A firm that sells handling equipment from a catalogue needs a compact six-axis robot arm. Its buyers are small electronics assemblers and test labs, who load testers and move parts between trays for two shifts a day. Benches are short, so two arms often stand side by side. The buyers have technicians but no robot specialists: routine wear parts of the drives must be changeable on site without disturbing the wiring. When power fails, no joint may let the load sink.

The arm runs from the firm's existing controller, which holds the 200 V servo amplifiers and stop circuit, through two cables of 15 and 10 mm. It must fit the tables and grippers already in the catalogue.

The firm machines, grinds and assembles in house. Suppliers nearby stamp, forge, mould, cast, extrude, weld, cut sheet, print and coat.

| Need | Target or limit |
|---|---|
| Volume | 1,000 a year |
| Payload | 3 kg, centre of gravity up to 60 mm ahead of the tool face and 40 mm off its axis |
| Reach | 600 mm, base axis to wrist centre |
| Repeatability | ±0.03 mm |
| Speed | 400°/s or more at every joint |
| Base swing | ±150° or more |
| Width, arm pointing forward | 220 mm at most |
| Mass | 30 kg at most, for a two-person lift |
| Surroundings | dry, indoors, 5 to 40 °C, IP40 |
| Table | four M10 on a 150 mm square; two 6 mm pins, 110 mm apart, on the front screws' line |
| Gripper | four M4 on a 31.5 mm circle, 12 mm centring boss, 5 mm pin on the same circle |
| Gripper supply | nine signal wires and four 4 mm air tubes, carried inside to near the wrist |
| Works cost | €5,000 without controller |

**Design reasoning**

**What 3 kg asks of each joint**

The load's centre lies up to 60 mm ahead of the tool face. I put that face 65 mm from the wrist centre, so the lever is 125 mm, or 131 mm with the 40 mm offset. The 600 mm reach divides into 100 mm from base axis to shoulder axis, then two links of 250 mm.

Estimated link masses with drives are 5.5 kg for the upper arm, 3.2 for the elbow, 2.8 for the forearm and 1.0 for the wrist. With the arm level, the static torques are:

- J2, shoulder: 9.81 × (3×0.625 + 5.5×0.125 + 3.2×0.25 + 2.8×0.39 + 1.0×0.53) = 49 N m.
- J3, elbow: 9.81 × (3×0.375 + 2.8×0.14 + 1.0×0.28) = 18 N m.
- J4, forearm roll with the wrist bent sideways, and J5, wrist: 9.81 × (3×0.131 + 1.0×0.03) = 4.15 N m.
- J6, tool roll: 9.81 × 3 × 0.04 = 1.2 N m.

Gravity puts no torque on J1, which only accelerates the arm.

**Reducers without play**

One arc minute of play at the base moves the tool face by 665 × 0.00029 = 0.19 mm, six times the repeatability limit. Ordinary planetary gearboxes lose on that alone. All six joints get 50:1 strain-wave reducers with crossed-roller output bearings.

J1 and J2 use size 25, rated at 51 N m with a 127 N m peak. J3 uses size 17, at 21 and 44 N m. J4 uses size 17 too, but its 50 W motor sets the limit at 7 and 21 N m. J5 and J6 use flat size 14 units, at 4.8 and 12 N m. By estimate every joint holds its load within its rating, but J2 has only 2 N m to spare at full stretch. Its peak torque leaves 78 N m for acceleration.

**Motors beside the joints**

A 400 W braked motor is 104 mm long. Set in line with the shoulder reducer, it would start 68 mm from the middle and end at 172 mm, against the 110 mm allowed. I turn each motor back beside its joint and connect it by a toothed belt.

On J1 and J2 the belt adds 64:40 = 1.6, so 6000 rpm gives 6000 / 80 = 75 rpm, or 450°/s. At peak torque and 70% reducer efficiency, that belt pulls 127 / 50 / 0.7 / 0.0306 = 119 N. It is 9 mm wide; the other four joints have 6 mm belts.

J1 and J2 share motor, reducer and pulleys, which reduces the number of bought items. J1 and J4 hang their motors on posts, so their plates and posts are aluminium to lead the heat away. The other motor plates are laser-cut steel. All are slotted for 2 mm of belt adjustment.

**Forks instead of overhung links**

A link hung on one side would leave all side loads to one reducer bearing. Shoulder and upper arm are forks instead, with a reducer on the left and a thin ball bearing on a hollow trunnion on the right. At the shoulder these are about 92 mm apart. A 3 kg load pushed sideways at 1 g makes 18.4 N m, which they share as a pair of 200 N forces.

The upper arm's drum is 121 mm wide, the shoulder's cheeks end 85 mm from the middle, and the covers add 14 mm each side: 198 mm in all.

**A short wrist**

The J5 reducer reaches 27.5 mm from the wrist axis. A 58 mm motor ahead of it, followed by the J6 reducer and the flange, would put the tool face at 115.5 mm and lengthen the lever to 175.5 mm. The load alone would then need 5.2 N m at J5, above its 4.8. Both wrist motors therefore sit in the forearm. J6 is driven by a belt and a pair of mitre gears ahead of its reducer, which divides the play of the gears by 50.

The wrist's pivot reaches 37 mm from the middle, while the forearm's cheeks stand at 31 mm. It can't be slipped between fixed cheeks, so the right cheek is a separate piece. It is milled from 6061-T6 plate, with reducer and bearing seats cut in one set-up.

**Castings, moulds and sheet within the cost**

Milled from solid, the upper arm would need a block of 116 × 170 × 357 mm, or 19 kg. At €5,000 for the whole arm I choose sand castings in A356 for base, shoulder, upper arm, elbow and forearm. They need draft, cores and milling stock on the seats. Die casting would want costly tools for these deep, cored shapes.

Eight ABS covers come from six moulds, because the arm cover and the forearm cover each serve both sides. Round pieces are turned: the J1 ring in C45 steel, caps, trunnions, wrist nose and wrist pivot in 6061-T6, and the tool flange and wrist shafts in stainless steel. Brackets and panels are laser-cut sheet.

**One harness through four joints**

The wires and air tubes rise through the hollow J1 reducer, pass J2 and J3 through 44 mm trunnion bores, and run through J4. The J1 input shaft spins at up to 75 × 50 = 3750 rpm, so a stainless tube that doesn't spin with it keeps the harness off it. J4 has one too, with 17.2 mm clear inside.

The harness is tied to a bracket in each link from base to forearm, with 400, 290, 265 and 400 mm free at J1 to J4. J4 turns 200° each way, which twists its length by 500° a metre. I treat the harness as a wear part. Gripper wires and air end at a panel on the forearm; from there the user leads them past the wrist.

A lithium cell in the base keeps the encoders' turn counts. A spare socket takes a second cell while the first is changed.

**Building and opening it**

The reducers of J1 to J4 are first screwed to the links that they drive. The shoulder then goes onto the J1 ring, and input shaft, cap, pulley, motor and belt follow from below. The upper arm goes between the shoulder's cheeks. The wrist is built on the bench with its loose cheek and enters the forearm from the right; forearm and elbow are joined, then set in the upper arm's fork. The harness, panels and covers come last.

The J2, J3, J5 and J6 belts lie under side covers. The J1 and J4 belts surround the harness.

**Check against the brief**

- Payload: not yet shown. J2 stands at 49 of 51 N m by estimate, and brakes for J4 and J6, at 160 g each, bring it to 50, so the finished links must be weighed. Continuous fast work with 3 kg at full stretch is to be tested.
- Two shifts a day: life not yet shown. The reducers' has to be worked out from torque and speed over a typical cycle, the harness's tested.
- Reach: met, 600 mm.
- Repeatability: to be tested.
- Speed: met by the gearing; the slowest joints, J1 and J2, reach 450°/s against 400.
- Base swing: met, ±170° against ±150°. Two M10 screw heads meet half a degree beyond at one end and one degree at the other.
- Width: met, 198 of 220 mm.
- Mass: 27 kg by estimate, or 27.3 with the two missing brakes, against 30; the first arm must be weighed.
- Temperature and IP40: to be tested.
- Table, gripper and controller cables: met. The foot has four 11 mm holes on a 150 mm square, and a 6 mm hole and slot 110 mm apart on the front screws' line. The flange has four M4 threads and a 5 mm pin hole on a 31.5 mm circle, round a 12 mm recess. The glands take 9 to 18 mm.
- Gripper supply: met in part. Nine wires and four tubes run inside, but they end on the forearm, about 155 mm behind the wrist centre. Further forward the wrist motors are in the way, so I ask the firm whether that is near enough.
- Load held without power: missed in part. J1, J2, J3 and J5 have spring brakes, whose grip is to be tested, but J4 and J6 have none, so an off-centre load can roll down. A brake adds 16 mm: on J4 it would take the room in which the harness turns, and on J6 it would run into the J5 belt. Both must get one all the same, with a longer elbow cover and the J5 belt moved outward; how these clear the upper arm has to be worked out. The controller's four brake outputs and the power cable's cores are all taken, so both brakes must share J5's wires, with a relay in the cabinet to carry the current of all three.
- Wear parts of the drives: missed for the J1 and J4 belts, where the harness must be unplugged and drawn back; for J1 the arm must also come off its table, as the motor's screws are reached from below. Each needs a spare belt laid round the harness at assembly; where it parks and how it passes the sleeve support have to be worked out. It serves for one change, so a life test must show that two belts outlast a harness; new spares go on with the next harness. Met for the other four belts, but the load must come off and the arm be propped first, since the brakes act through the belts. The covers over the J2 to J6 belts must be printed with this warning, so that it is read before they come off; both arm covers carry it, to stay alike.
- Volume: 1,000 a year suits the castings and moulds.
- Works cost: not costed; the parts list must be priced against the €5,000 before release. Sand castings, shared drives, shared covers and flat sheet parts serve it.

J2, J4 and J6 have no hard stops fitted and rely on the controller's limits. The upper arm has threads for J2 stops. A control fault could run the arm into the shoulder or tear the harness, so J2 must get its screws, at angles still to be worked out, and J4 and J6 stops that allow more than one turn.

**Still missing from the model**

The two brakes, the spare belts, the printed warnings and the missing stops aren't in the model that follows. All hold up the arm's release.

design.py (build123d, millimetres) builds the pieces and their assembly, and ends with product, the parts list, where each made piece names the folder of its shop programs. Part 1 of 4:

FILE: design.py
"""Compact six-axis robot arm: 600 mm reach, 3 kg payload, 27 kg.

Each link has its own frame on its joint."""
import math
from collections import defaultdict, namedtuple
from functools import cache, partial

from build123d import *


# ---- Axes
POSE = (-47, 18, 7, 0, -25, 0)
RANGES = ((-170, 170), (-160, 65), (-51, 225), (-200, 200), (-135, 135), (-360, 360))
SPEEDS = (450, 450, 514, 553, 553, 720)
J2_AT = (100, 320)
UPPER_ARM, FOREARM, TOOL_FACE = 250, 250, 65
J3_AT, J5_AT = (0, UPPER_ARM), (FOREARM, 0)
FRONT, BACK, LEFT, RIGHT, UP, DOWN = (1, 0, 0), (-1, 0, 0), (0, 1, 0), (0, -1, 0), (0, 0, 1), (0, 0, -1)

# ---- Shop sizes
DRAFT, LEAD_IN, FIT = 1.2, 0.5, 0.03
END_FLOAT = 0.25  # the support bearing of an axis stands off its shoulder
PITCH = {3: 0.5, 4: 0.7, 5: 0.8, 6: 1, 8: 1.25, 10: 1.5}
TAP_DRILL = {3: 2.5, 4: 3.3, 5: 4.2, 6: 5, 8: 6.8, 10: 8.5}
CLEAR = {3: 3.4, 4: 4.5, 5: 5.5, 6: 6.6, 10: 11}
CAP_HEAD = {3: (5.5, 2.5), 4: (7, 3), 5: (8.5, 4), 6: (10, 5), 8: (13, 6), 10: (16, 8)}  # ISO 4762: head, key
BUTTON_HEAD = {3: (5.7, 1.65, 2), 4: (7.6, 2.2, 2.5), 5: (9.5, 2.75, 3)}  # ISO 7380: head, height, key
NUT = {3: (5.5, 2.4), 4: (7, 3.2)}  # ISO 4032: across flats, height
DRILL_POINT = 0.3  # of the diameter

# ---- Bearings: bore, outside, width
BEARINGS = {"6807": (35, 47, 7), "6805": (25, 37, 7), "6810": (50, 65, 7), "6706": (30, 37, 4), "686": (6, 13, 5), "MR126": (6, 12, 4), "695": (5, 13, 4)}
JOURNAL_GRIP, SEAT_PLAY = 0.005, 0.01  # only the inner ring is tight (k5); the outer ring slides in its seat (H7)
CAP_SHIM, CAP_SHIM_W, END_PLAY = 0.5, 2.4, 0.05  # the shim in an input cap is picked to leave its shaft this much play

# ---- Reducers. z = 0 is the face on the fixed link, and the driven link lies at z = -length
RATIO = 50
Hat = namedtuple("Hat", "size od length rim pcd m ring ring_pcd pilot bore bearing web flange dowel pulley_at hub_at end floor")
HAT25 = Hat(25, 110, 37, 22, 102, 4, 85, 77, 66, 29, "6807", 7, 4, 14, 16, 28.5, 34.5, 8.5)
HAT17 = Hat(17, 80, 32.5, 19, 74, 3, 60, 54, 46, 19, "6805", 5, 3, 12, 13, 20.5, 24.5, 7.5)
RIM_SCREWS, RING_SCREWS, PILOT_DEPTH, INNER_SEAT, COLLAR_ROOM, CAP_DOWEL = 12, 16, 4, 6, 2, 3
SLEEVE_GAP, SLEEVE_WALL, SLEEVE_PLAY = 0.5, 0.4, 0.1
BUSH_WALL, BUSH_COLLAR, BUSH_GRIP, BUSH_FLOOR, BARB, BARB_L, BARB_ROOM, BARB_PLAY = 2, 1.5, 3, 2, 0.35, 1.5, 3, 0.15
SEAL_W, SEAL_WALL, SEAL_GRIP, SHAFT_FLAT = 4, 3.5, 0.2, 0.5
FLAT_OD, FLAT_L, FLAT_RIM, FLAT_PCD, FLAT_NECK, FLAT_OUT, FLAT_OUT_PCD, FLAT_BORE = 55, 25, 15.5, 49, 42, 31, 25, 11
FLAT_RECESS, FLAT_RECESS_DEPTH, FLAT_PILOT = 13, 4, 2
J1_FACE, J2_FACE, J3_FACE, J4_FACE, J5_FACE, J6_FACE = 149, 61, 71, 34, -34, 35

# ---- Parallel keys, DIN 6885 A: width and height, length, depth in the shaft
Key = namedtuple("Key", "size length depth")
KEY5, KEY3, HOLLOW_KEY = Key(5, 16, 3), Key(3, 10, 1.8), Key(3, 10, 1.5)

# ---- Servo motors. z = 0 is the flange's face
Motor = namedtuple("Motor", "name square corner body brake encoder pilot pilot_h pcd m shaft shaft_l key")
M400 = Motor("400 W", 60, 10, 62, 24, 18, 50, 3, 70, 5, 14, 23, KEY5)
M150 = Motor("150 W", 40, 8, 70, 20, 16, 30, 2, 46, 4, 8, 18, KEY3)
M50B = Motor("50 W braked", 40, 8, 42, 16, 16, 30, 2, 46, 4, 8, 18, None)
M50 = Motor("50 W", 40, 8, 42, 0, 16, 30, 2, 46, 4, 8, 18, None)
MOTOR_KEY_AT = 5

# ---- Belt stages: motor plate, belt's middle above the motor's face, belt width, teeth of the motor pulley, of the driven pulley and of the belt
# At the peak torques the 9 mm belts pull 119 N and the 6 mm belts 60 N at most. At 6000 rpm a 3GT pulley has 20 teeth or more.
Stage = namedtuple("Stage", "motor plate belt_at width small large teeth")
STAGES = {1: Stage(M400, 6, 16.5, 9, 40, 64, 110), 2: Stage(M400, 4, 16.5, 9, 40, 64, 127), 3: Stage(M150, 2, 12, 6, 32, 44, 145),
          4: Stage(M50, 4, 14, 6, 34, 44, 71), 5: Stage(M50B, 2, 13.3, 6, 20, 20, 113), 6: Stage(M50, 2, 13.3, 6, 20, 20, 84)}
MOTOR_ANGLE = {1: 168, 2: 220, 3: 269.5, 4: 270, 5: 187.5, 6: 185}  # from the joint's axis
BELT_PITCH, BELT_LAND, BELT_BACK = 3, 0.38, 0.6  # 3GT belt: its land lies inside the pitch line, its back outside
GROOVE_DEPTH, GROOVE_R, GROOVE_MOUTH, TIP_R = 1.14, 0.87, 2.5, 0.3  # 3GT pulley
TENSION_TRAVEL, BELT_FLOAT = 2, 0.5  # a belt floats so far each way between its motor pulley's flanges
Post = namedtuple("Post", "m length across_flats stud")
J1_POST, J4_POST = Post(5, 25, 13, 8), Post(4, 22, 10, 8)  # aluminium, as their plates: they lead the motor's heat to the link
SUPPORT_POST, TIE_POST = Post(5, 30, 8, 8), Post(4, 60, 7, 6)
J1_POST_PCD, J1_POST_ANGLES, J1_SUPPORT_ANGLES = 108, (-80, -44, 44, 80), (25, -55)
J4_POSTS, J4_SUPPORTS = [(-27.5, -54), (27.5, -54)], [(20, 32), (-37.5, 0)]  # the last keeps the harness off the J4 pulley
EARS = {2: [(-37.5, 0), (0, 37.5), (37.5, 0)], 3: [(-27.5, 0), (0, 27.5), (27.5, 0)], 5: [(-27, -12), (27, -12)], 6: [(-12, -27), (-12, 27)]}
WRIST_MOTOR_Y, LUG_STOCK = 28.5, 1.5
J2_WINDOW, J2_WINDOW_R, EAR_BED = 64, 6, 18
J6_WINDOW, J6_WINDOW_R, J6_WINDOW_Y = 44, 5, 22  # cored clear of the motor's flange and plate over their whole travel

# ---- Base
FOOT, FOOT_H, FOOT_R, BOLT_PITCH, BOLT_SEAT = 180, 17.5, 11, 150, 15
BOLT_RELIEF_D, BOLT_RELIEF_TOP, PRY_W, PRY_DEPTH = 21, 38, 30, 2
COLUMN_D, COLUMN_H, BASE_WALL = 160, 170, 6
PAD_Y, PAD_Z, PAD_L, PAD_H, PAD_PITCH = 77, 154, 90, 18, 75
DOWEL_X, DOWEL_Y = 75, 55
BOX_X = -157
BOX_SECTION = [(66, 0), (66, 119), (56, 143), (48, 190)]
BOX_SIDE = [(0, -30), (0, 169), (-78, 169), (-190, 147), (-190, -30)]
PEAR_R, PEAR_LOBE, PEAR_DEPTH, PEAR_LEDGE, BOTTOM_T = 85, 42, 4, 10, 1.5
PANEL_T, PANEL_SCREWS = 2, [(43, 146), (-43, 146), (58, 11), (-58, 11)]
GLAND_AT, GLAND_PLATE_D, GLAND_PCD, GLAND_PITCH, GLAND_M = (15, 56), 95, 87, 38, 25
BASE_AIR = [(-48, 40 + 19 * k) for k in range(4)]
BASE_DSUB, EXHAUST_AT, BLANK_AT, BLANK_PITCH = (-26, 122), (-36, 22), (21, 122), 48
TOP_PLUG, TOP_PLUG_Z, TOP_BOSS_D, TOP_BOSS_Z = (-89, -17), 165, 27, 168.5
BOARD_L, BOARD_W, BOARD_T, BOARD_POST, BOARD_POST_D, BOARD_POST_RISE = 60, 38, 1.6, 12, 4.2, 8.5
RING_TOP, RING_NECK_D, RING_NECK_TOP, RING_SKIRT_D, RING_BORE, RING_PCD = 187, 125, 196.5, 128, 117, 143
RING_PLAY, FIXED_STOP, MOVING_STOP, STOP_BOSS = 0.12, (-50.5, -50.5), (57.5, 58), 19

# ---- Shoulder. A lobe is (x, z, radius); a negative radius is hollow
SHOULDER_LOBES = [(*J2_AT, 58), (13.5, 344, -30), (33, 255.5, 60), (10, 249, 50), (32, 263.5, 50), (124, 209, -55)]
SHOULDER_SCREWS = [(131, 281.5), (69, 359), (-21, 279), (33.5, 212)]
SHOULDER_THREADS, THREAD_BOSS_D, THREAD_BOSS_L = [(-48, 213), (-48, 253)], 9, 11  # for the user's brackets
SHOULDER_Z, SHOULDER_HALF, CHEEK_IN, CHEEK_OUT, CHEEK_FLOOR, RIM_W, WALL = 198, 68, 62, 85, 69.5, 4.5, 5
SHOULDER_PLAN = [(-79.7, 0), (-79, 31), (-57, SHOULDER_HALF), (110, SHOULDER_HALF)]
SHOULDER_FRONT, SHOULDER_TOP, SPIGOT_D, SWING_GAP = 60, 302, 115, 3.5
HATCH_X, HATCH_ANGLE = -12, 38  # the sloping face under the centre cover
HATCH_SCREWS = [(-14, 59), (-14, -59), (-77, 0)]
CENTRE_SIDE = [(10, 270), (10, 303), (-27, 303), (-58, 286), (-90, 259), (-90, 225)]
COVER_H, COVER_INSET, COVER_WALL, COVER_SEAT, RECESS_D, RECESS_BLEND, BOSS_R = 14, 7, 2.5, 4, 13, 1, 5.5
GATE_PAD_W, GATE_PAD_H = 4.2, 1.4  # an upright land on the shoulder cover's sloping rear edge, where its gate is cut off
TRUNNION_D, TRUNNION_PCD, TRUNNION_BORE, TRUNNION_WEB, TRUNNION_T = 70, 61, 44, 6, 4

# ---- Upper arm
DRUM_R, DRUM_END, TRUNK_HALF, POD_BLEND = 58, 60.5, 59.5, 3
FORK_LOBES = [(24, 98, 25), (445, 185, -400), (*J3_AT, 49), (-445, 185, -400), (-24, 98, 25)]
POD_LOBES = [(13, 87, 25), *FORK_LOBES, (-13, 87, 25)]  # the bevelled corners clear the shoulder's cheeks at the ends of J2's range
ARM_LOBES = [(0, 0, DRUM_R), (349, 88, -300), *FORK_LOBES, (-349, 88, -300)]
ARM_SCREWS = [(x, z) for x in (-42, 42) for z in (130, UPPER_ARM)]
FORK_LEFT, FORK_RIGHT, FORK_STRAIGHT = 71.5, -67, 205
SADDLE_Z, SADDLE_CROWN, SADDLE_FRONT, SADDLE_REAR = 130, 6, 1.34, 1.02  # crest, its rounding, and the slope to each side
J2_STOP_THREADS = [(-39.5, 64), (39.5, 64)]
ARM_FRONT_THREADS, ARM_REAR_THREADS = [(48.8, -75, 106.5), (48.8, 75, 106.5)], [(-46.7, -76, 222), (-47.2, -76, 140)]

# ---- Elbow
ELBOW_FRONT, ELBOW_REAR, ELBOW_END, ELBOW_TOP, ELBOW_BOTTOM = 61, -55, -86, 60, -75
ELBOW_SECTION = [(42, -85), (43, -49), (55, -42), (58.5, 0), (56, 47), (41, 50), (12, 65)]
ELBOW_SIDE = [(-95, ELBOW_BOTTOM), (24, ELBOW_BOTTOM), (72, -41), (72, 41.5), (32, ELBOW_TOP), (-95, ELBOW_TOP)]
ELBOW_COVER_SIDE = [(-45, ELBOW_TOP), (-60, ELBOW_TOP - 0.4), (ELBOW_END, 15), (ELBOW_END, -27), (-75, -59), (-59, ELBOW_BOTTOM + 0.4), (-45, ELBOW_BOTTOM)]
ELBOW_COVER_PLAN = [(ELBOW_END, 43), (-70, 67), (-40, 67)]
HUB_R, HUB_LEFT, HUB_RIGHT, HUB_BLEND, STOP_Y = 49, 70, -65.5, 5, 61
J3_STOPS, J3_SPARE_STOPS = [(52.5, 24.5), (53.5, -21)], [(41, 41), (42, -40)]
ELBOW_SCREWS = [(49, 41.5), (-49, 41.5), (36, -68), (-36, -68)]
LAMP_AT, TOP_PAD_AT, TOP_PAD, TOP_PAD_PITCH = (23.5, -19), (-12.5, 0), 35, 25
RING_ROOM = 17.5
UNDER_AT, UNDER_L, UNDER_W, UNDER_T = (-10, 0), 58, 56, 1

# ---- Forearm
FORE_REAR, FORE_HALF, FORE_H, FORE_GAP, FORE_ROOM_END, FORE_FLOOR, SEAM_X = 64, 44, 46, 31, 177, 39, 210
NOSE_LOBES = [(165, -26, 20), (238, -181.2, -150), (*J5_AT, 31), (238, 181.2, -150), (165, 26, 20)]
FORE_LOBES = [(69, -33, 5), (95, -58, -20), (141, -16, 30), *NOSE_LOBES, (141, 16, 30), (95, 58, -20), (69, 33, 5)]
FORE_GAP_ROWS = [(0, 31, 182, 10), (12, 31.3, 181.6, 10), (22, 31.6, 180.8, 10.5), (31, 32, 178, 14), (38, 32.5, 172, 21), (43, 33, 164.5, 27), (48, 33.6, 154, 32)]  # z, half width, root, radius
FORE_SCREWS, NOSE_SCREWS, FORE_REAR_SCREW = [(173.5, 40.5), (173.5, -40.5)], [(277, 0), (237.5, 27), (237.5, -27)], (69.5, 0)
FORE_COVER_T, FORE_COVER_H, FORE_COVER_WALL, FORE_COVER_SEAT = 3.5, 11.5, 2, 1.5
BULGE_END, BULGE_HALF = 165, 32
FORE_THREAD_X, FORE_THREAD_Y = 169, 39
STEP_AT, STEP_TILT, STEP_TOP, STEP_HALF, RAMP_HALF = (96, 0, 38), 11, 60.5, 41.5, 37.5
LEDGE_Z, REAR_CHAMFER = 38.5, 1.5  # the corners are rebated along the covers' edges
KEEL_HALF, KEEL_FLARE, KEEL_WALL = 34.5, 3, 3.5  # wide enough for the J5 motor's screws
USER_T, USER_AIR, USER_DSUB, USER_SCREWS = 1.5, [(-31, 6), (-21, 11.5), (21, 11.5), (31, 6)], (0, 9), [(-9, 18.8), (9, 18.8)]
TONGUE_Y, TONGUE_IN, TONGUE_OUT, TONGUE_X, TONGUE_SEAT = 40, 19, 29.5, 176, 41.5
TONGUE_SCREWS = [(x, z) for x in (182, 192.5, 203) for z in (-25, 25)]
BELT_WAY, BELT_FLOOR, COVER_RELIEF = 23, 37.3, 0.5  # the wrist belts' milled ways, and the relief over them in the covers
J5_STOP_X, J5_STOP_W, J5_STOP_H = 192, 12, 28

# ---- Wrist and tool flange
WRIST_R, CHANNEL_R, CHANNEL_HALF, NECK_X, NECK_Y, NECK_Z, NOSE_END = 30, 26, 10, 30.5, 18, 22, 59.2
PLUG_HEAD, PLUG_SINK, PLUG_L = 13, 1.5, 8
NECK_SCREWS = [(y, z) for y in (-11.5, 11.5) for z in (-15, 15)]
GEAR_ROOM_D, GEAR_ROOM_Y, CARTRIDGE_D, CARTRIDGE_END = 32, -5, 16, 17
PIVOT_D, PIVOT_PCD, PIVOT_Y, PIVOT_T, PIVOT_BEARING_Y = 46, 39.5, 23, 3, 32
WRIST_SHAFT, WRIST_PULLEY_Y, WRIST_PULLEY_W, PULLEY_GRIP, SHIM, END_WASHER = 6, 38.3, 7, 0.03, 1.5, 1.2
MITRE_M, MITRE_TEETH, MITRE_FACE, MITRE_BACK, MITRE_SCREW, PRESSURE_ANGLE = 0.8, 18, 3, 16.5, 12.5, 20
FLANGE_T, TOOL_PCD, TOOL_RECESS, FLANGE_SINK = 5, 31.5, 12, 3.1
FLANGE_SCREW_ANGLES, J5_SCREW_ANGLES = (9, 81, 117, 153, 189, 297, 333), range(72, 289, 36)

# ---- Cable brackets: where the harness is tied, and the way to the bracket's screws
BRACKET_T, BRACKET_HOLES, BRACKET_EARTH = 2, (22, 32), (13, 0)
BRIDGE_W, TIE_SLOT, BRIDGE_RIM = 6, (3, 6), 2.5  # a tie passes two closed slots, one each side of its bridge
BASE_TIE, SHOULDER_TIE, ARM_TIE = ((24, -48), 90), ((38, 260), 325), ((10, 146), 120)
SHOULDER_TIE_Y, ARM_TIE_Y, FORE_TIE_Y = -72, -77, -8
ELBOW_TIE, ELBOW_TIE_SCREWS, ELBOW_EARTH = ((22, 13), -70), [(38, 26), (48, 26)], (30, 32)  # here and in the forearm, the angle is the harness's
FORE_TIE, FORE_TIE_SCREWS, FORE_EARTH = ((132, 18), 12), [(126, 32), (136, 32)], (116, 30)
GLAND_BACK, UNION_BACK, LAMP_BACK, LAMP_PITCH = 9, 10, 8, 3


# ======== Plane geometry

def polar(r, angle, at=(0, 0)):
    return at[0] + r * math.cos(math.radians(angle)), at[1] + r * math.sin(math.radians(angle))


def bolt_circle(d, count, at=(0, 0), start=None):
    start = 180 / count if start is None else start
    return [polar(d / 2, start + 360 * k / count, at) for k in range(count)]


def corners(length, width, at=(0, 0)):
    return [(at[0] + i * length / 2, at[1] + j * width / 2) for i, j in ((-1, -1), (1, -1), (1, 1), (-1, 1))]


def both_sides(half):
    """A section from its half at positive u."""
    return half + [(-u, v) for u, v in reversed(half) if u]


def both_flanks(half):
    """A plan from its half at positive v."""
    return half + [(u, -v) for u, v in reversed(half) if v]


def at_x(x, points):
    return [(x, y, z) for y, z in points]


def at_y(y, points):
    return [(x, y, z) for x, z in points]


def at_z(z, points):
    return [(x, y, z) for x, y in points]


def on_plane(plane, points, height=0):
    return [tuple(plane.from_local_coords((u, v, height))) for u, v in points]


def upward(face):
    return face if face.normal_at().Z > 0 else -face


def lobed(lobes, inset=0):
    """The outline that runs round the lobes, counter-clockwise, on their common tangents."""
    lobes = [(x, y, r - inset) for x, y, r in lobes]
    normals = [math.degrees(math.atan2(b[1] - a[1], b[0] - a[0]) - math.acos((a[2] - b[2]) / math.dist(a[:2], b[:2])))
               for a, b in zip(lobes, lobes[1:] + lobes[:1])]
    edges = []
    for k, (x, y, r) in enumerate(lobes):
        start, end, following = normals[k - 1], normals[k], lobes[(k + 1) % len(lobes)]
        turn = (end - start) % 360 if r > 0 else -((start - end) % 360)
        edges.append(Edge.make_three_point_arc(*(polar(r, a, (x, y)) for a in (start, start + turn / 2, end))))
        edges.append(Edge.make_line(polar(r, end, (x, y)), polar(following[2], end, following)))
    return upward(Face(Wire(edges)))


def polygon(points, radius=0, inset=0):
    area = sum(a[0] * b[1] - a[1] * b[0] for a, b in zip(points, points[1:] + points[:1]))
    points = [Vector(*p) for p in (points if area > 0 else points[::-1])]
    inward = [Vector(UP).cross(b - a).normalized() for a, b in zip(points, points[1:] + points[:1])]
    with BuildSketch() as sketch:
        Polygon(*[p + (inward[k - 1] + inward[k]) * inset / (1 + inward[k - 1].dot(inward[k])) for k, p in enumerate(points)], align=None)
    face = upward(sketch.face())
    return upward(face.fillet_2d(radius, face.vertices())) if radius else face


def oblong(u0, u1, v0, v1, radius=0):
    return polygon([(u0, v0), (u1, v0), (u1, v1), (u0, v1)], radius)


def disc(d, at=(0, 0)):
    return Face(Wire.make_circle(d / 2, Plane(origin=(*at, 0))))


def slot(a, b, width):
    return lobed([(*a, width / 2), (*b, width / 2)])


def hexagon(across_flats):
    return polygon(bolt_circle(across_flats / math.cos(math.pi / 6), 6))


def centre_distance(stage):
    """Between the pulleys, from the belt's pitch length."""
    free = (stage.teeth - (stage.small + stage.large) / 2) * BELT_PITCH
    step = (stage.large - stage.small) * BELT_PITCH / math.pi
    return (free + math.sqrt(free ** 2 - 2 * step ** 2)) / 4


def motor_at(joint):
    return polar(centre_distance(STAGES[joint]), MOTOR_ANGLE[joint], {2: J2_AT, 3: J3_AT, 5: J5_AT, 6: J5_AT}.get(joint, (0, 0)))


def ears_at(joint):
    u, v = motor_at(joint)
    return [(u + du, v + dv) for du, dv in EARS[joint]]


def tie_screws(tie):
    return [polar(r, tie[1], tie[0]) for r in BRACKET_HOLES]


def tie_seat(tie):
    return slot(*tie_screws(tie), 12)


# ======== Features. Each works on the part that is being built

SKETCH_PLANES = {"x": (Plane.YZ, 1), "y": (Plane.XZ, -1), "z": (Plane.XY, 1)}
CUT, KEEP = Mode.SUBTRACT, Mode.INTERSECT


def placed(face, axis, level):
    plane, sense = SKETCH_PLANES[axis]
    return face.moved(plane.offset(sense * level).location)


def pad(face, axis, start, end, mode=Mode.ADD):
    """Extrudes a sketch along an axis, from one level to another."""
    way = Vector({"x": FRONT, "y": LEFT, "z": UP}[axis]) * math.copysign(1, end - start)
    extrude(placed(face, axis, start), abs(end - start), dir=way, mode=mode)


def drafted(face, axis, start, ends, taper=DRAFT, mode=Mode.ADD):
    """Extrudes a sketch with draft, from one level to each of the ends."""
    plane, sense = SKETCH_PLANES[axis]
    halves = []
    for end in ends:
        half = Solid.extrude_taper(face, (0, 0, abs(end - start)), taper)
        half = half & Solid.make_box(2000, 2000, abs(end - start), Plane(origin=(-1000, -1000, 0)))
        halves.append((half if sense * (end - start) > 0 else half.mirror(Plane.XY)).moved(plane.offset(sense * start).location))
    add(halves[0].fuse(*halves[1:]) if halves[1:] else halves[0], mode=mode)


def turned(profile, mode=Mode.ADD):
    """Revolves a profile of (diameter, z) about Z."""
    revolve(Face(Wire.make_polygon([(d / 2, 0, z) for d, z in profile])), Axis.Z, mode=mode)


def creases(part, keep=lambda middle: True, least=8):
    """The edges at which two faces meet at an angle."""
    sides = defaultdict(list)
    for face in part.faces():
        for edge in face.edges():
            sides[edge].append(face)
    return [edge for edge, faces in sides.items() if len(faces) == 2 and keep(edge @ 0.5)
            and faces[0].normal_at(edge @ 0.5).get_angle(faces[1].normal_at(edge @ 0.5)) > least]


# Holes of one size: their mouths, and the way out of them. Kinds: drill, ream, tap, sink (flat floor), seat (bored, with a lead-in).
# A hole also clears what stands above its mouth, up to "above".
Holes = namedtuple("Holes", "name kind d depth way points above", defaults=(0,))


def drilled_depth(holes):
    return holes.depth + {"tap": 1.6 * PITCH.get(holes.d, 0), "ream": 0.7}.get(holes.kind, 0)


def drill_size(holes):
    return TAP_DRILL[holes.d] if holes.kind == "tap" else round(holes.d - 0.1, 1) if holes.kind == "ream" else holes.d


def hole_profile(holes):
    d, depth, core, deep = holes.d, holes.depth, drill_size(holes), drilled_depth(holes)
    if holes.kind == "seat":
        return [(0, 0), (d + 2 * LEAD_IN, 0), (d, -LEAD_IN), (d, -depth), (0, -depth)]
    wall = [(0, holes.above), (d, holes.above), (d, -(depth if holes.kind == "tap" else deep))]
    if holes.kind == "sink":
        return wall + [(0, -depth)]
    return wall + [(core, -depth), (core, -deep)] * (holes.kind == "tap") + [(0, -deep - DRILL_POINT * core)]


def bore(table):
    tools = []
    for holes in table:
        tool = Solid.revolve(Face(Wire.make_polygon([(d / 2, 0, z) for d, z in hole_profile(holes)])), 360, Axis.Z)
        tools += [tool.moved(Plane(point, z_dir=holes.way).location) for point in holes.points]
    if tools:
        add(tools, mode=CUT)


def bearing_seat(size):
    return BEARINGS[size][1] + SEAT_PLAY


def journal(size):
    return BEARINGS[size][0] + JOURNAL_GRIP


def sleeve_d(hat):
    return hat.bore - 2 * SLEEVE_GAP


def bush_seat(hat):
    return sleeve_d(hat) + 2 * BUSH_WALL


def dowel_at(hat, centre=(0, 0), angle=0):
    """The pin that clocks input cap and circular spline to the fixed link."""
    return [polar(hat.ring_pcd / 2, angle, centre)]


def driven_holes(hat, at, face, way, mouth):
    """Where a hollow reducer's outer ring and inner bearing sit in the link that it drives."""
    sense, outside = sum(way), bearing_seat(hat.bearing)
    floor = face - sense * hat.length
    return [Holes("reducer seat", "seat", hat.od, abs(mouth - floor), way, at(mouth, [(0, 0)])),
            Holes("input bearing seat", "seat", outside, INNER_SEAT, way, at(floor, [(0, 0)])),
            Holes("reducer threads", "tap", hat.m, 2.5 * hat.m + 1, way, at(floor, bolt_circle(hat.pcd, RIM_SCREWS)))]


def relief_holes(hat, at, face, way, sleeve):
    """The room behind the inner bearing, and the seat of the cable sleeve's bush."""
    sense = sum(way)
    level = face - sense * (hat.length + INNER_SEAT)
    table = [Holes("bearing relief", "sink", BEARINGS[hat.bearing][1] - 5, COLLAR_ROOM if sleeve else 3, way, at(level, [(0, 0)]))]
    mouth, behind = level - sense * COLLAR_ROOM, BUSH_GRIP + BARB_ROOM
    return table + [Holes("sleeve seat", "seat", bush_seat(hat), BUSH_GRIP + 2, way, at(mouth, [(0, 0)])),
                    Holes("room of the barb", "sink", bush_seat(hat) + 3, BARB_ROOM, tuple(-v for v in way), at(mouth - sense * behind, [(0, 0)]))] * sleeve


def cheek_holes(hat, centre, left, right, screws):
    """A fork's two cheeks: the input cap on the left, the trunnion on the right, and the covers' threads."""
    cap_y, trunnion_y = left + hat.web, right - TRUNNION_WEB
    return [Holes("cap face", "sink", hat.ring + 1, CHEEK_OUT - cap_y, LEFT, at_y(CHEEK_OUT, [centre])),
            Holes("cap bore", "seat", hat.pilot, hat.web + 3, LEFT, at_y(cap_y, [centre])),
            Holes("cap screw holes", "drill", CLEAR[hat.m], hat.web + 3, LEFT, at_y(cap_y, bolt_circle(hat.ring_pcd, RING_SCREWS, centre))),
            Holes("dowel hole", "ream", CAP_DOWEL + FIT, hat.web + 3, LEFT, at_y(cap_y, dowel_at(hat, centre))),
            Holes("cover threads", "tap", 4, 8, LEFT, at_y(CHEEK_OUT, screws)),
            Holes("trunnion face", "sink", TRUNNION_D + 1, CHEEK_OUT + trunnion_y, RIGHT, at_y(-CHEEK_OUT, [centre])),
            Holes("trunnion bore", "seat", BEARINGS["6810"][0] + 3, TRUNNION_WEB + 1, RIGHT, at_y(trunnion_y, [centre])),
            Holes("trunnion threads", "tap", 4, TRUNNION_WEB + 2, RIGHT, at_y(trunnion_y, bolt_circle(TRUNNION_PCD, 6, centre, 0))),
            Holes("cover threads", "tap", 4, 8, RIGHT, at_y(-CHEEK_OUT, screws))]


def toward_edge(outline, point, width, reach=14):
    """A round-ended strip from a screw out through the nearest edge."""
    near = outline.outer_wire().closest_points(Vector(*point))[0]
    return slot(point, polar(reach, math.degrees(math.atan2(near.Y - point[1], near.X - point[0])), point), width)


def tray(lobes, screws):
    """The opening in a cheek: inside its rim and clear of the cover's bosses."""
    return upward(lobed(lobes, RIM_W).cut(*[toward_edge(lobed(lobes), p, 2 * BOSS_R) for p in screws]).face())


# ======== Base

PEAR = [(0, 0, PEAR_R), (*motor_at(1), PEAR_LOBE)]
PEAR_SCREWS = [polar(PEAR_R - 4.5, a) for a in (0, 90, 270)] + [polar(PEAR_LOBE - 4.5, a, motor_at(1)) for a in (125, 220)]
FOOT_BOLTS = corners(BOLT_PITCH, BOLT_PITCH)
BASE_HOLES = [
    Holes("bolt holes", "drill", CLEAR[10], FOOT_H + 1, DOWN, at_z(0, FOOT_BOLTS), 3),
    Holes("bolt faces", "sink", 17, 2, UP, at_z(BOLT_SEAT + 2, FOOT_BOLTS)),
    Holes("locating hole", "ream", 6, FOOT_H + 2, DOWN, [(DOWEL_X, -DOWEL_Y, 0)]),
    Holes("bottom plate threads", "tap", 4, 7.5, DOWN, at_z(PEAR_DEPTH, PEAR_SCREWS)),
    Holes("ring seat", "seat", RING_SKIRT_D, 18, UP, [(0, 0, COLUMN_H)]),
    Holes("ring threads", "tap", 6, 12, UP, at_z(COLUMN_H, bolt_circle(RING_PCD, 8))),
    Holes("plug face", "sink", 17, 4, UP, at_z(TOP_PLUG_Z + 4, [TOP_PLUG])),
    Holes("plug thread", "tap", 10, 13.5, UP, at_z(TOP_PLUG_Z, [TOP_PLUG])),
    Holes("connector plate threads", "tap", 4, 8, BACK, at_x(BOX_X, PANEL_SCREWS)),
    *[Holes("pad threads", "tap", 8, 16, way, at_y(way[1] * PAD_Y, [(-PAD_PITCH / 2, PAD_Z), (PAD_PITCH / 2, PAD_Z)])) for way in (LEFT, RIGHT)],
    *[Holes("pad pin hole", "ream", 6, 5, way, [(0, way[1] * PAD_Y, PAD_Z)]) for way in (LEFT, RIGHT)]]


def locating_slot():
    return slot((DOWEL_X, DOWEL_Y - 1), (DOWEL_X, DOWEL_Y + 1), 6)


def pry_slots():
    return oblong(-PRY_W / 2, PRY_W / 2, -FOOT / 2 - 15, FOOT / 2 + 15)


def rear_box(inset, rear, bottom):
    with BuildPart() as box:
        pad(polygon(both_sides([(BOX_SECTION[0][0], -40), *BOX_SECTION[1:]]), 10, inset), "x", -30, rear)
        pad(oblong(-200, 0, -80, 80), "z", bottom, 200, KEEP)
        drafted(polygon(BOX_SIDE, 15, inset), "y", 0, (-80, 80), mode=KEEP)
        fillet(creases(box.part, lambda p: rear + 1 < p.X < -31 and p.Z > 100 and abs(p.Y) > 40), 4)
    return box.part


def foot_outline():
    half = FOOT / 2
    return polygon(both_flanks([(half, half), (-half + 0.3, half), (-half - 0.4, 58)]), FOOT_R)


def base_skin(stock=0):
    half, r = FOOT / 2, COLUMN_D / 2
    with BuildPart() as skin:
        pad(foot_outline(), "z", -stock, FOOT_H + 1)
        pad(polygon(both_sides([(half + 5, -5), (half + 5, FOOT_H - 1.4), (0, FOOT_H + 0.6)])), "x", -100, 100, KEEP)
        fillet(creases(skin.part, lambda p: p.Z > FOOT_H - 3), 2)
        if stock:  # on the reference edge
            drafted(oblong(half - 5, half + stock, -stock, FOOT_H - 1.6), "y", 0, (FOOT_R - half, half - FOOT_R))
        for x, y in FOOT_BOLTS:  # the corners are sunk
            seat = Plane((x, y, BOLT_SEAT + 0.4)).rotated((-math.copysign(DRAFT, y), 0, 0))
            extrude(seat * polygon(corners(40, 40, (x * 0.12, y * 0.152)), 8.5), 8, mode=CUT)
        with BuildSketch(Plane.XZ):  # column, with its blend into the foot
            with BuildLine():
                Polyline((r, FOOT_H + 5), (r, COLUMN_H + stock), (0, COLUMN_H + stock), (0, 10), (r + 6.5, 10), (r + 6.5, FOOT_H - 1.5))
                RadiusArc((r + 6.5, FOOT_H - 1.5), (r, FOOT_H + 5), 6.5)
            make_face()
        revolve(axis=Axis.Z)
        add(rear_box(0, BOX_X - stock, -stock))
        with BuildPart() as boss:  # round the top plug
            drafted(disc(TOP_BOSS_D + 12, TOP_PLUG), "z", TOP_BOSS_Z - 6, [TOP_BOSS_Z], 45)
            fillet(boss.edges().sort_by(Axis.Z)[-1], 2)
        with Locations([(x, y, FOOT_H + 1) for x, y in FOOT_BOLTS if x < 0]):  # reliefs beside the rear bolts
            Cone(BOLT_RELIEF_D / 2, BOLT_PITCH / 2 - BOX_SECTION[0][0] - 0.1, BOLT_RELIEF_TOP - FOOT_H, align=(Align.CENTER, Align.CENTER, Align.MIN), mode=CUT)
        for side in (1, -1):
            drafted(polygon(corners(PAD_L + 1, PAD_H + 1, (0, PAD_Z)), 2), "y", side * 55, [side * (PAD_Y + 2)])
    return skin.part


def base_room():
    inside = COLUMN_D - 2 * BASE_WALL
    with BuildPart() as room:
        turned([(0, -5), (inside, -5), (inside, 138), (RING_SKIRT_D + 3, 150), (RING_SKIRT_D + 3, 153), (0, 153)])
        add(rear_box(BASE_WALL - 1, BOX_X - 5, 10))
        turned([(0, 153), (COLUMN_D + 2, 153), (COLUMN_D + 2, 180), (0, 180)], CUT)  # flange under the J1 ring
        pad(lobed(PEAR, PEAR_LEDGE), "z", -5, 11)
        for y, z in PANEL_SCREWS:
            pad(slot((y, z), (y * 1.3, z + (z - 80) * 0.2), 10), "x", BOX_X - 6, BOX_X + 13, CUT)
        for x, y in corners(PAD_PITCH, 2):
            pad(disc(15, (x, PAD_Z)), "y", y * 59, y * PAD_Y, CUT)
        pad(slot(TOP_PLUG, (-70, TOP_PLUG[1]), 20), "z", TOP_PLUG_Z - 10, COLUMN_H, CUT)  # boss of the top plug
    return room.part


def make_base():
    with BuildPart() as base:
        add(base_skin())
        add(base_room(), mode=CUT)
        for side in (1, -1):  # side pads, milled flat
            pad(oblong(-50, 50, PAD_Z - PAD_H / 2 - 1, COLUMN_H + 1), "y", side * PAD_Y, side * 90, CUT)
        pad(lobed(PEAR), "z", 0, PEAR_DEPTH, CUT)
        pad(pry_slots(), "z", 0, PRY_DEPTH, CUT)
        pad(locating_slot(), "z", 0, FOOT_H + 1, CUT)
        bore(BASE_HOLES)
    return base.part


RING_BOTTOM = J1_FACE - HAT25.web
J1_POSTS = [polar(J1_POST_PCD / 2, MOTOR_ANGLE[1] + a) for a in J1_POST_ANGLES]
J1_SUPPORTS = [polar(J1_POST_PCD / 2, a) for a in J1_SUPPORT_ANGLES]
# A turned piece is its outside and its bore, as (diameter, z) with z rising.
J1_RING = ([(RING_SKIRT_D - 2, RING_BOTTOM), (RING_SKIRT_D - RING_PLAY, RING_BOTTOM + 1), (RING_SKIRT_D - RING_PLAY, COLUMN_H), (COLUMN_D - 1, COLUMN_H),
            (COLUMN_D, COLUMN_H + 0.5), (COLUMN_D, RING_TOP - 0.5), (COLUMN_D - 1, RING_TOP), (RING_NECK_D, RING_TOP),
            (RING_NECK_D, RING_NECK_TOP - 0.5), (RING_NECK_D - 1, RING_NECK_TOP)],
           [(HAT25.pilot + 1, RING_BOTTOM), (HAT25.pilot + RING_PLAY, RING_BOTTOM + 0.5), (HAT25.pilot + RING_PLAY, J1_FACE), (HAT25.ring + 3, J1_FACE),
            (HAT25.ring + 3, J1_FACE + 9), (RING_BORE, J1_FACE + 9), (RING_BORE, RING_NECK_TOP - 0.5), (RING_BORE + 1, RING_NECK_TOP)])
RING_SINK = 7
J1_RING_HOLES = [
    Holes("screw holes", "drill", CLEAR[6], 18, UP, at_z(RING_TOP, bolt_circle(RING_PCD, 8))),
    Holes("counterbores", "sink", 11, RING_SINK, UP, at_z(RING_TOP, bolt_circle(RING_PCD, 8))),
    Holes("stop threads", "tap", 10, 20, UP, at_z(RING_TOP, [FIXED_STOP, (0, -RING_PCD / 2)])),
    Holes("zero notches", "sink", 4, 9, UP, at_z(RING_NECK_TOP, bolt_circle(RING_NECK_D + 1, 2, start=0))),
    Holes("cap screw holes", "drill", CLEAR[4], 8, DOWN, at_z(RING_BOTTOM, bolt_circle(HAT25.ring_pcd, RING_SCREWS))),
    Holes("dowel hole", "ream", CAP_DOWEL + 0.1, 8, DOWN, at_z(RING_BOTTOM, dowel_at(HAT25))),
    Holes("post threads", "tap", 5, 10, DOWN, at_z(RING_BOTTOM, J1_POSTS + J1_SUPPORTS))]


def lathe_piece(shape, holes=()):
    outside, inside = shape
    with BuildPart() as piece:
        turned(outside + (inside[::-1] or [(0, outside[-1][1]), (0, outside[0][1])]))
        bore(holes)
    return piece.part


def make_j1_ring():
    return lathe_piece(J1_RING, J1_RING_HOLES)


# ======== Shoulder

HATCH = Plane(origin=(HATCH_X, 0, SHOULDER_TOP)).rotated((0, -HATCH_ANGLE, 0))
SPIGOT_Z = J1_FACE + HAT25.length - 2
J2_PLATE_Y = J2_FACE + HAT25.web
SHOULDER_HOLES = [
    *driven_holes(HAT25, at_z, J1_FACE, DOWN, SPIGOT_Z), *relief_holes(HAT25, at_z, J1_FACE, DOWN, True),
    Holes("stop thread", "tap", 10, 13, DOWN, at_z(SHOULDER_Z, [MOVING_STOP])),
    Holes("zero notch", "sink", 4, 9, DOWN, [(SHOULDER_FRONT + 4, 0, SHOULDER_Z)]),
    *cheek_holes(HAT25, J2_AT, J2_FACE, -CHEEK_IN, SHOULDER_SCREWS),
    Holes("motor plate threads", "tap", 4, 8.5, LEFT, at_y(J2_PLATE_Y, ears_at(2))),
    Holes("accessory threads", "tap", 4, 7, LEFT, at_y(SHOULDER_HALF, SHOULDER_THREADS)),
    Holes("bracket threads", "tap", 4, 6, RIGHT, at_y(SHOULDER_TIE_Y, tie_screws(SHOULDER_TIE))),
    Holes("centre cover threads", "tap", 4, 8, tuple(HATCH.z_dir), on_plane(HATCH, HATCH_SCREWS))]


def shoulder_box(inset, bottom):
    with BuildPart() as box:
        pad(polygon(both_flanks(SHOULDER_PLAN), inset=inset), "z", bottom - 1, SHOULDER_TOP + 1)
        fillet(creases(box.part, lambda p: p.X < 0 and bottom < p.Z < SHOULDER_TOP), 8)
        pad(oblong(-95, SHOULDER_FRONT - inset, bottom + inset, SHOULDER_TOP - inset), "y", -80, 80, KEEP)
        for limit in RANGES[1]:  # clear of the upper arm at both ends of its swing
            pad(Pos(*J2_AT) * Rot(0, 0, limit) * lobed(ARM_LOBES, -SWING_GAP - 0.85 * inset), "y", -80, 80, CUT)
        fillet(creases(box.part, lambda p: abs(p.Y) < 1 and p.X > 0 and p.Z > 240), 12 - inset)
    return box.part


def shoulder_skin(stock=0):
    lean = math.tan(math.radians(DRAFT)) * (CHEEK_OUT - CHEEK_IN)
    with BuildPart() as skin:
        add(shoulder_box(0, SHOULDER_Z - stock))
        split(bisect_by=HATCH.offset(stock), keep=Keep.BOTTOM)
        with BuildPart() as rib:  # carries the zero notch
            pad(oblong(-7.5, 7.5, SHOULDER_Z - 20, 229, 4), "x", SHOULDER_FRONT, SHOULDER_FRONT + 3.5)
            fillet(rib.faces().sort_by(Axis.X)[-1].edges(), 2)
            pad(oblong(-15, 15, SHOULDER_Z - 30, 240), "x", SHOULDER_FRONT - 4, SHOULDER_FRONT)
            fillet(creases(rib.part, lambda p: abs(p.Y) < 9 and SHOULDER_Z - 25 < p.Z < 235), 1.4)
            split(bisect_by=Plane.XY.offset(SHOULDER_Z - stock))
        for side in (1, -1):
            drafted(lobed(SHOULDER_LOBES, -lean), "y", side * CHEEK_IN, [side * (CHEEK_OUT + stock)])
        fillet(creases(skin.part, lambda p: math.dist((p.X, abs(p.Y)), (SHOULDER_FRONT, SHOULDER_HALF)) < 0.1), 3)
        with BuildPart():  # the front swells into a round corner, which takes the stop screw
            pad(lobed([(*at, STOP_BOSS / 2) for at in (MOVING_STOP, (30, MOVING_STOP[1]), (SHOULDER_FRONT - 10, 12))]), "z", SHOULDER_Z - stock, 270)
            pad(Pos(*J2_AT) * Rot(0, 0, RANGES[1][0]) * lobed(ARM_LOBES, -SWING_GAP - 0.5), "y", -80, 80, CUT)
        for side in (1, -1):
            with BuildPart() as root:  # blends the cheek into the box's side
                pad(oblong(-100, 200, 150, 420), "y", side * (SHOULDER_HALF - 2), side * SHOULDER_HALF)
                drafted(lobed(SHOULDER_LOBES, 0.1 - lean), "y", side * CHEEK_IN, [side * (CHEEK_OUT - 5)])
                fillet(creases(root.part, lambda p: abs(side * p.Y - SHOULDER_HALF) < 0.1 and -90 < p.X < 190 and 160 < p.Z < 410), 4)
                pad(oblong(-50, SHOULDER_FRONT - 3.5, SHOULDER_Z - stock, SHOULDER_TOP - 20), "y", -90, 90, KEEP)
                split(bisect_by=HATCH, keep=Keep.BOTTOM)
        pad(disc(4, polar(DRUM_R + 1, 0, J2_AT)), "y", -CHEEK_IN, 0.5 - SHOULDER_HALF, CUT)  # zero notch
        pad(oblong(0, SHOULDER_FRONT, -90, 90), "z", SHOULDER_Z - 10, SHOULDER_Z - stock, CUT)
        pad(disc(HAT25.ring + 1, J2_AT), "y", J2_FACE - stock, CHEEK_IN + 1)
        pad(disc(SPIGOT_D + 2 * stock), "z", SPIGOT_Z - stock, SHOULDER_Z + 1)
    return skin.part


def shoulder_room():
    floor = J1_FACE + HAT25.length + HAT25.floor
    with BuildPart() as room:
        add(shoulder_box(WALL, SHOULDER_Z + 1))
        for u, v in HATCH_SCREWS:
            boss = slot((u, v), (u, v * 1.2) if v else (u - 20, v), 2 * BOSS_R)
            extrude(boss.moved(HATCH.offset(-12).location), 22, mode=CUT)
        turned([(50, floor), (92, floor), (92, floor + 12), (0, floor + 12), (0, floor + 3.5), (44, floor + 3.5)])  # well in which the harness turns
        for side in (1, -1):
            pad(tray(SHOULDER_LOBES, SHOULDER_SCREWS), "y", side * CHEEK_FLOOR, side * (CHEEK_OUT + 5))
        pad(polygon(corners(J2_WINDOW, J2_WINDOW, motor_at(2)), J2_WINDOW_R), "y", 58, CHEEK_FLOOR + 1)  # motor window
        pad(oblong(-16, 44, 218, 276, 14), "y", -58, -CHEEK_FLOOR - 1)  # harness window
        pad(disc(STOP_BOSS + 1, MOVING_STOP), "z", SHOULDER_Z, SHOULDER_Z + 14, CUT)  # the stop screw's boss is solid
        pad(slot(*tie_screws(SHOULDER_TIE), 10), "y", -CHEEK_IN - 2, SHOULDER_TIE_Y - LUG_STOCK, CUT)
        for point in SHOULDER_THREADS:
            pad(slot(point, polar(20, 180, point), THREAD_BOSS_D), "y", SHOULDER_HALF, SHOULDER_HALF - THREAD_BOSS_L, CUT)
    return room.part


def j2_plate_bed():
    """Milled for the motor plate's whole travel."""
    with BuildSketch() as bed:
        add(polygon(corners(J2_WINDOW, J2_WINDOW, motor_at(2)), J2_WINDOW_R))
        for point in ears_at(2):
            add(slot(motor_at(2), point, EAR_BED))
    return upward(bed.face())


def make_shoulder():
    with BuildPart() as shoulder:
        add(shoulder_skin())
        add(shoulder_room(), mode=CUT)
        pad(j2_plate_bed(), "y", J2_PLATE_Y, CHEEK_OUT, CUT)
        pad(tie_seat(SHOULDER_TIE), "y", SHOULDER_TIE_Y, -CHEEK_OUT, CUT)
        bore(SHOULDER_HOLES)
    return shoulder.part


# ======== Upper arm

def support_holes(y):
    """The seat of the bearing that runs on a trunnion."""
    _, outside, width = BEARINGS["6810"]
    return [Holes("support bearing seat", "seat", bearing_seat("6810"), width, RIGHT, [(0, y, 0)]),
            Holes("harness way", "sink", outside - 5, 8, RIGHT, [(0, y + width, 0)])]


J3_PLATE_Y = J3_FACE + HAT17.web

ARM_HOLES = [
    *driven_holes(HAT25, at_y, J2_FACE, LEFT, DRUM_END), *relief_holes(HAT25, at_y, J2_FACE, LEFT, False), *support_holes(-DRUM_END),
    *cheek_holes(HAT17, J3_AT, J3_FACE, FORK_RIGHT, ARM_SCREWS),
    Holes("motor plate faces", "sink", EAR_BED, 4, LEFT, at_y(J3_PLATE_Y + 4, ears_at(3))),
    Holes("motor plate threads", "tap", 4, 8, LEFT, at_y(J3_PLATE_Y, ears_at(3))),
    Holes("stop faces", "sink", 12, 0.3, LEFT, at_y(TRUNK_HALF, J2_STOP_THREADS), 3),
    Holes("stop threads", "tap", 8, 10, LEFT, at_y(TRUNK_HALF, J2_STOP_THREADS), 2),
    Holes("zero notch", "sink", 4, 5, RIGHT, [(DRUM_R + 0.7, -DRUM_END, 0)]),
    Holes("bracket threads", "tap", 4, 6, RIGHT, at_y(ARM_TIE_Y, tie_screws(ARM_TIE))),
    Holes("J3 zero notch", "sink", 4, CHEEK_OUT + FORK_RIGHT, RIGHT, at_y(-CHEEK_OUT, [(HUB_R + 1, UPPER_ARM)])),
    Holes("accessory threads", "tap", 4, 7, FRONT, ARM_FRONT_THREADS, 1),
    Holes("accessory threads", "tap", 4, 7, BACK, ARM_REAR_THREADS, 1)]


def fork_gap(wall=0):
    """The saddle between the upper arm's cheeks, into which elbow and forearm swing."""
    middle, sections = (FORK_LEFT + FORK_RIGHT) / 2, []
    for x in range(-54, 55, 6):
        drop = (math.hypot(x, SADDLE_CROWN) - SADDLE_CROWN) * (SADDLE_FRONT if x > 0 else SADDLE_REAR)
        lowest, fullness = SADDLE_Z - drop, 1.7 + 1.7 * math.exp(-drop / 42)
        half, deep = (FORK_LEFT - FORK_RIGHT) / 2 + wall + 0.025 * abs(x), FORK_STRAIGHT - lowest + 1.1 * wall
        points = []
        for k in range(13):
            c, s = polar(1, 15 * k)
            r = (abs(c) ** fullness + abs(s) ** fullness) ** (-1 / fullness)
            points.append(Vector(x, middle + half * r * c, FORK_STRAIGHT - deep * r * s))
        ends = [Vector(way) * deep * math.pi / 12 for way in (DOWN, UP)]
        rim = [points[-1], points[-1] + (0, 0, 110), points[0] + (0, 0, 110), points[0]]
        sections.append(Wire([Edge.make_spline(points, ends, parameters=list(range(13)), scale=False), *(Edge.make_line(a, b) for a, b in zip(rim, rim[1:]))]))
    return Solid.make_loft(sections)


def arm_skin(stock=0):
    with BuildPart() as skin:
        pad(oblong(-90, 90, -90, 330), "y", -TRUNK_HALF, TRUNK_HALF)
        pad(lobed(POD_LOBES), "y", -CHEEK_OUT - stock, CHEEK_OUT + stock)
        fillet(creases(skin.part, lambda p: abs(p.Y) < TRUNK_HALF + 1 and abs(p.X) < 70 and 0 < p.Z < 310), POD_BLEND)  # pods into the trunk
        pad(lobed(ARM_LOBES), "y", -100, 100, KEEP)
        fillet(creases(skin.part, lambda p: TRUNK_HALF - 1 < abs(p.Y) < TRUNK_HALF + POD_BLEND), 3)
        add(gap := fork_gap(), mode=CUT)
        fillet(creases(skin.part, lambda p: gap.shell().distance_to(p) < 0.01, 20), 3)
        pad(disc(2 * DRUM_R - 0.4), "y", -DRUM_END - stock, DRUM_END + stock)
        pad(disc(HAT17.ring + 2, J3_AT), "y", J3_FACE - stock, J3_FACE + 4)
        drafted(polygon([(62, 150), (76, 150), (76, 198.5), (62, 198.5)], 2), "x", 0, (-11, 9))  # the J3 stop screws meet this lug
    return skin.part


def arm_room():
    floor, inside = J2_FACE - HAT25.length - HAT25.floor, TRUNK_HALF - WALL
    with BuildPart() as room:
        pad(lobed(ARM_LOBES, RIM_W), "y", -inside, inside)
        pad(oblong(-60, 60, 122, 320), "y", -60, 60, CUT)
        pad(tray(POD_LOBES, ARM_SCREWS), "y", -CHEEK_OUT - 5, CHEEK_OUT + 5)
        pad(disc(2 * DRUM_R + 3), "y", floor - 7, DRUM_END, CUT)  # wall and floor of the reducer's recess
        pad(disc(92), "y", floor - 8, floor)
        pad(disc(76), "y", -DRUM_END, -DRUM_END + 10, CUT)  # hub of the support bearing
        pad(upward((oblong(-60, 60, 50, 126) - polygon(corners(45, 45, motor_at(3)), 4)).face()), "y", 70, J3_PLATE_Y + 2, CUT)  # motor web
        for point in J2_STOP_THREADS:
            pad(slot(point, (point[0] * 1.3, point[1]), 15), "y", 42, TRUNK_HALF, CUT)
        pad(slot(*tie_screws(ARM_TIE), 10), "y", FORK_RIGHT + 2, ARM_TIE_Y - LUG_STOCK, CUT)  # lug of the cable bracket
        for x, y, z in ARM_FRONT_THREADS + ARM_REAR_THREADS:
            pad(disc(THREAD_BOSS_D, (y, z)), "x", x, x - math.copysign(THREAD_BOSS_L, x), CUT)
        add(fork_gap(6.5), mode=CUT)
    return room.part


def make_upper_arm():
    with BuildPart() as arm:
        add(arm_skin())
        add(arm_room(), mode=CUT)
        pad(tie_seat(ARM_TIE), "y", ARM_TIE_Y, ARM_TIE_Y - 2, CUT)
        bore(ARM_HOLES)
    return arm.part


# ======== Elbow

BULKHEAD_X, TOP_PAD_Z, UNDER_Z = J4_FACE - HAT17.web, ELBOW_TOP + 0.8, ELBOW_BOTTOM - 0.5
UNDER_SCREWS = corners(UNDER_L - 8, UNDER_W - 8, UNDER_AT)
ELBOW_HOLES = [
    *driven_holes(HAT17, at_y, J3_FACE, LEFT, HUB_LEFT), *relief_holes(HAT17, at_y, J3_FACE, LEFT, False), *support_holes(HUB_RIGHT),
    Holes("stop faces", "sink", 14.5, 1, LEFT, at_y(STOP_Y + 1, J3_STOPS + J3_SPARE_STOPS), 8),
    Holes("stop threads", "tap", 8, 12, LEFT, at_y(STOP_Y, J3_STOPS + J3_SPARE_STOPS)),
    Holes("room of the J4 outer ring", "sink", HAT17.od + 2, RING_ROOM, FRONT, [(ELBOW_FRONT, 0, 0)]),
    Holes("J4 reducer face", "sink", HAT17.ring + 1, ELBOW_FRONT - RING_ROOM - J4_FACE, FRONT, [(ELBOW_FRONT - RING_ROOM, 0, 0)]),
    Holes("cap screw holes", "drill", CLEAR[3], HAT17.web + 2.5, FRONT, at_x(J4_FACE, bolt_circle(HAT17.ring_pcd, RING_SCREWS))),
    Holes("dowel hole", "ream", CAP_DOWEL + FIT, HAT17.web + 1, BACK, at_x(BULKHEAD_X, dowel_at(HAT17, angle=180))),
    Holes("zero notch", "sink", 3, 5, FRONT, [(ELBOW_FRONT, 0, 47.8)]),
    Holes("J3 zero notch", "sink", 4, 5, RIGHT, at_y(HUB_RIGHT, [(HUB_R + 1, 0)])),
    Holes("cap face", "sink", HAT17.ring + 1, 3, BACK, [(BULKHEAD_X - 3, 0, 0)]),
    Holes("cap bore", "seat", HAT17.pilot, HAT17.web + 3, BACK, [(BULKHEAD_X, 0, 0)]),  # the cap's O-ring comes in over this lead-in
    Holes("post faces", "sink", 12, 3, BACK, at_x(BULKHEAD_X - 3, J4_POSTS + J4_SUPPORTS)),
    Holes("post threads", "tap", 4, 9.5, BACK, at_x(BULKHEAD_X, J4_POSTS + J4_SUPPORTS)),
    Holes("cover and bracket threads", "tap", 4, 8, BACK, at_x(ELBOW_REAR, ELBOW_SCREWS + ELBOW_TIE_SCREWS)),
    Holes("accessory threads", "tap", 4, 7, UP, at_z(TOP_PAD_Z, corners(TOP_PAD_PITCH, TOP_PAD_PITCH, TOP_PAD_AT))),
    Holes("lamp face", "sink", 15, 2.5, UP, at_z(ELBOW_TOP + 0.5, [LAMP_AT])),
    Holes("lamp thread", "tap", 8, LAMP_BACK + 3, UP, at_z(ELBOW_TOP - 2, [LAMP_AT])),
    Holes("plate threads", "tap", 3, 6.5, DOWN, at_z(UNDER_Z, UNDER_SCREWS))]


def elbow_block(inset, rear, front):
    with BuildPart() as block:
        pad(polygon(both_sides(ELBOW_SECTION), 6 - inset / 2, inset), "x", rear, front)
        drafted(polygon(ELBOW_SIDE, 6, inset), "y", 0, (-65, 65), mode=KEEP)
    return block.part


def elbow_skin(stock=0):
    with BuildPart() as skin:
        add(elbow_block(0, ELBOW_REAR - 8, ELBOW_FRONT + 10))
        fillet(creases(skin.part, lambda p: ELBOW_REAR - 7 < p.X < ELBOW_FRONT + 9.9), 3)
        split(bisect_by=Plane.YZ.offset(ELBOW_FRONT), keep=Keep.BOTTOM)
        fillet(skin.faces().sort_by(Axis.X)[-1].edges(), 2.5)
        front = skin.faces().sort_by(Axis.X)[-1]
        for sense, root, face in ((-1, 1.2, -HUB_RIGHT), (1, 1.4, HUB_LEFT)):  # the hubs, blended into the flanks
            drafted(disc(2 * HUB_R + root), "y", sense * 38, [sense * (face + stock)])
            fillet(creases(skin.part, lambda p: 0 < sense * p.Y < face - 1 and math.hypot(p.X, p.Z) < HUB_R + 1), HUB_BLEND)
        for point in J3_STOPS + J3_SPARE_STOPS:
            drafted(disc(14.6, point), "y", 36, [STOP_Y + 0.6])
            fillet(creases(skin.part, lambda p: 30 < p.Y < STOP_Y + 0.3 and math.dist((p.X, p.Z), point) < 7.7), 1.5)
        if stock:
            extrude(front, stock + 1)
        pad(oblong(ELBOW_REAR - stock, ELBOW_FRONT + stock, -90, 90), "y", -80, 80, KEEP)
        pad(polygon(corners(TOP_PAD, TOP_PAD, TOP_PAD_AT), 5), "z", ELBOW_TOP - 2, TOP_PAD_Z + stock)
        pad(polygon(corners(UNDER_L, UNDER_W, UNDER_AT), 4), "z", ELBOW_BOTTOM + 2, UNDER_Z - stock)
    return skin.part


def elbow_room():
    with BuildPart() as room:
        add(elbow_block(4.3, ELBOW_REAR - 5, BULKHEAD_X - 1.5))
        pad(disc(HAT17.od + 10), "y", J3_FACE - HAT17.length - HAT17.floor, HUB_LEFT, CUT)  # wall and floor of the J3 reducer's recess
        pad(polygon(corners(UNDER_L - 16, UNDER_W - 18, UNDER_AT), 6), "z", ELBOW_BOTTOM + 8, UNDER_Z - 5)
        pad(polygon(corners(TOP_PAD, TOP_PAD, TOP_PAD_AT), 5), "z", ELBOW_TOP - 10, ELBOW_TOP, CUT)
        pad(slot(LAMP_AT, (BULKHEAD_X, LAMP_AT[1]), 16), "z", ELBOW_TOP - 2 - LAMP_BACK, ELBOW_TOP, CUT)  # boss of the lamp
        for y, z in ELBOW_SCREWS:
            pad(slot((y, z), (y * 1.3, z * 1.2), 10), "x", ELBOW_REAR - 6, ELBOW_REAR + 13, CUT)
        pad(slot(ELBOW_TIE_SCREWS[0], polar(12, 0, ELBOW_TIE_SCREWS[1]), 9), "x", ELBOW_REAR - 6, ELBOW_REAR + 12, CUT)  # lug of the cable bracket
    return room.part


def make_elbow():
    with BuildPart() as elbow:
        add(elbow_skin())
        add(elbow_room(), mode=CUT)
        bore(ELBOW_HOLES)
    return elbow.part


# ======== Forearm

STEP = Plane(origin=STEP_AT, x_dir=LEFT, z_dir=(math.cos(math.radians(STEP_TILT)), 0, math.sin(math.radians(STEP_TILT))))
FOREARM_HOLES = [
    *driven_holes(HAT17, at_x, J4_FACE, BACK, FORE_REAR), *relief_holes(HAT17, at_x, J4_FACE, BACK, True),
    Holes("zero notch", "sink", 3, 4, BACK, [(FORE_REAR, 0, FORE_H + 1)]),
    Holes("wrist bearing face", "sink", BEARINGS["6706"][1] + 3, 2, RIGHT, at_y(PIVOT_BEARING_Y - 2, [J5_AT])),
    Holes("wrist bearing seat", "seat", bearing_seat("6706"), BEARINGS["6706"][2], RIGHT, at_y(PIVOT_BEARING_Y, [J5_AT])),
    Holes("lip behind the wrist bearing", "sink", BEARINGS["6706"][1] - 2.5, 3, RIGHT, at_y(PIVOT_BEARING_Y + BEARINGS["6706"][2], [J5_AT])),
    Holes("J5 zero notch", "sink", 3, 3.5, RIGHT, [(FOREARM, FORE_GAP, NOSE_LOBES[2][2] + 0.5)]),
    Holes("bracket threads", "tap", 4, 8, RIGHT, at_y(FORE_TIE_Y, FORE_TIE_SCREWS)),
    Holes("cover threads", "tap", 3, 5.5, LEFT, at_y(FORE_HALF, [FORE_REAR_SCREW] + FORE_SCREWS + NOSE_SCREWS)),
    *[Holes("motor plate faces", "sink", 12, FORE_HALF - WRIST_MOTOR_Y, side, at_y(side[1] * FORE_HALF, ears_at(joint))) for joint, side in ((5, RIGHT), (6, LEFT))],
    Holes("motor plate threads", "tap", 3, 8, LEFT, at_y(WRIST_MOTOR_Y, ears_at(6))),
    Holes("cover threads", "tap", 3, 5.5, RIGHT, at_y(-FORE_HALF, [FORE_REAR_SCREW] + FORE_SCREWS)),
    Holes("motor plate threads", "tap", 3, 8, RIGHT, at_y(-WRIST_MOTOR_Y, ears_at(5))),
    Holes("cheek threads", "tap", 3, 5.5, RIGHT, at_y(-TONGUE_Y, TONGUE_SCREWS)),
    Holes("accessory threads", "tap", 4, 5, UP, [(FORE_THREAD_X, side * FORE_THREAD_Y, FORE_H - 0.4) for side in (1, -1)], 1),
    Holes("user plate threads", "tap", 3, 5.5, tuple(STEP.z_dir), on_plane(STEP, USER_SCREWS))]


def wrist_gap():
    """The room between the forearm's cheeks, which flares into a scoop above and below."""
    upper = Solid.make_loft([placed(oblong(root, 340, -half, half, r), "z", z).outer_wire() for z, half, root, r in FORE_GAP_ROWS])
    return upper + upper.mirror(Plane.XY)
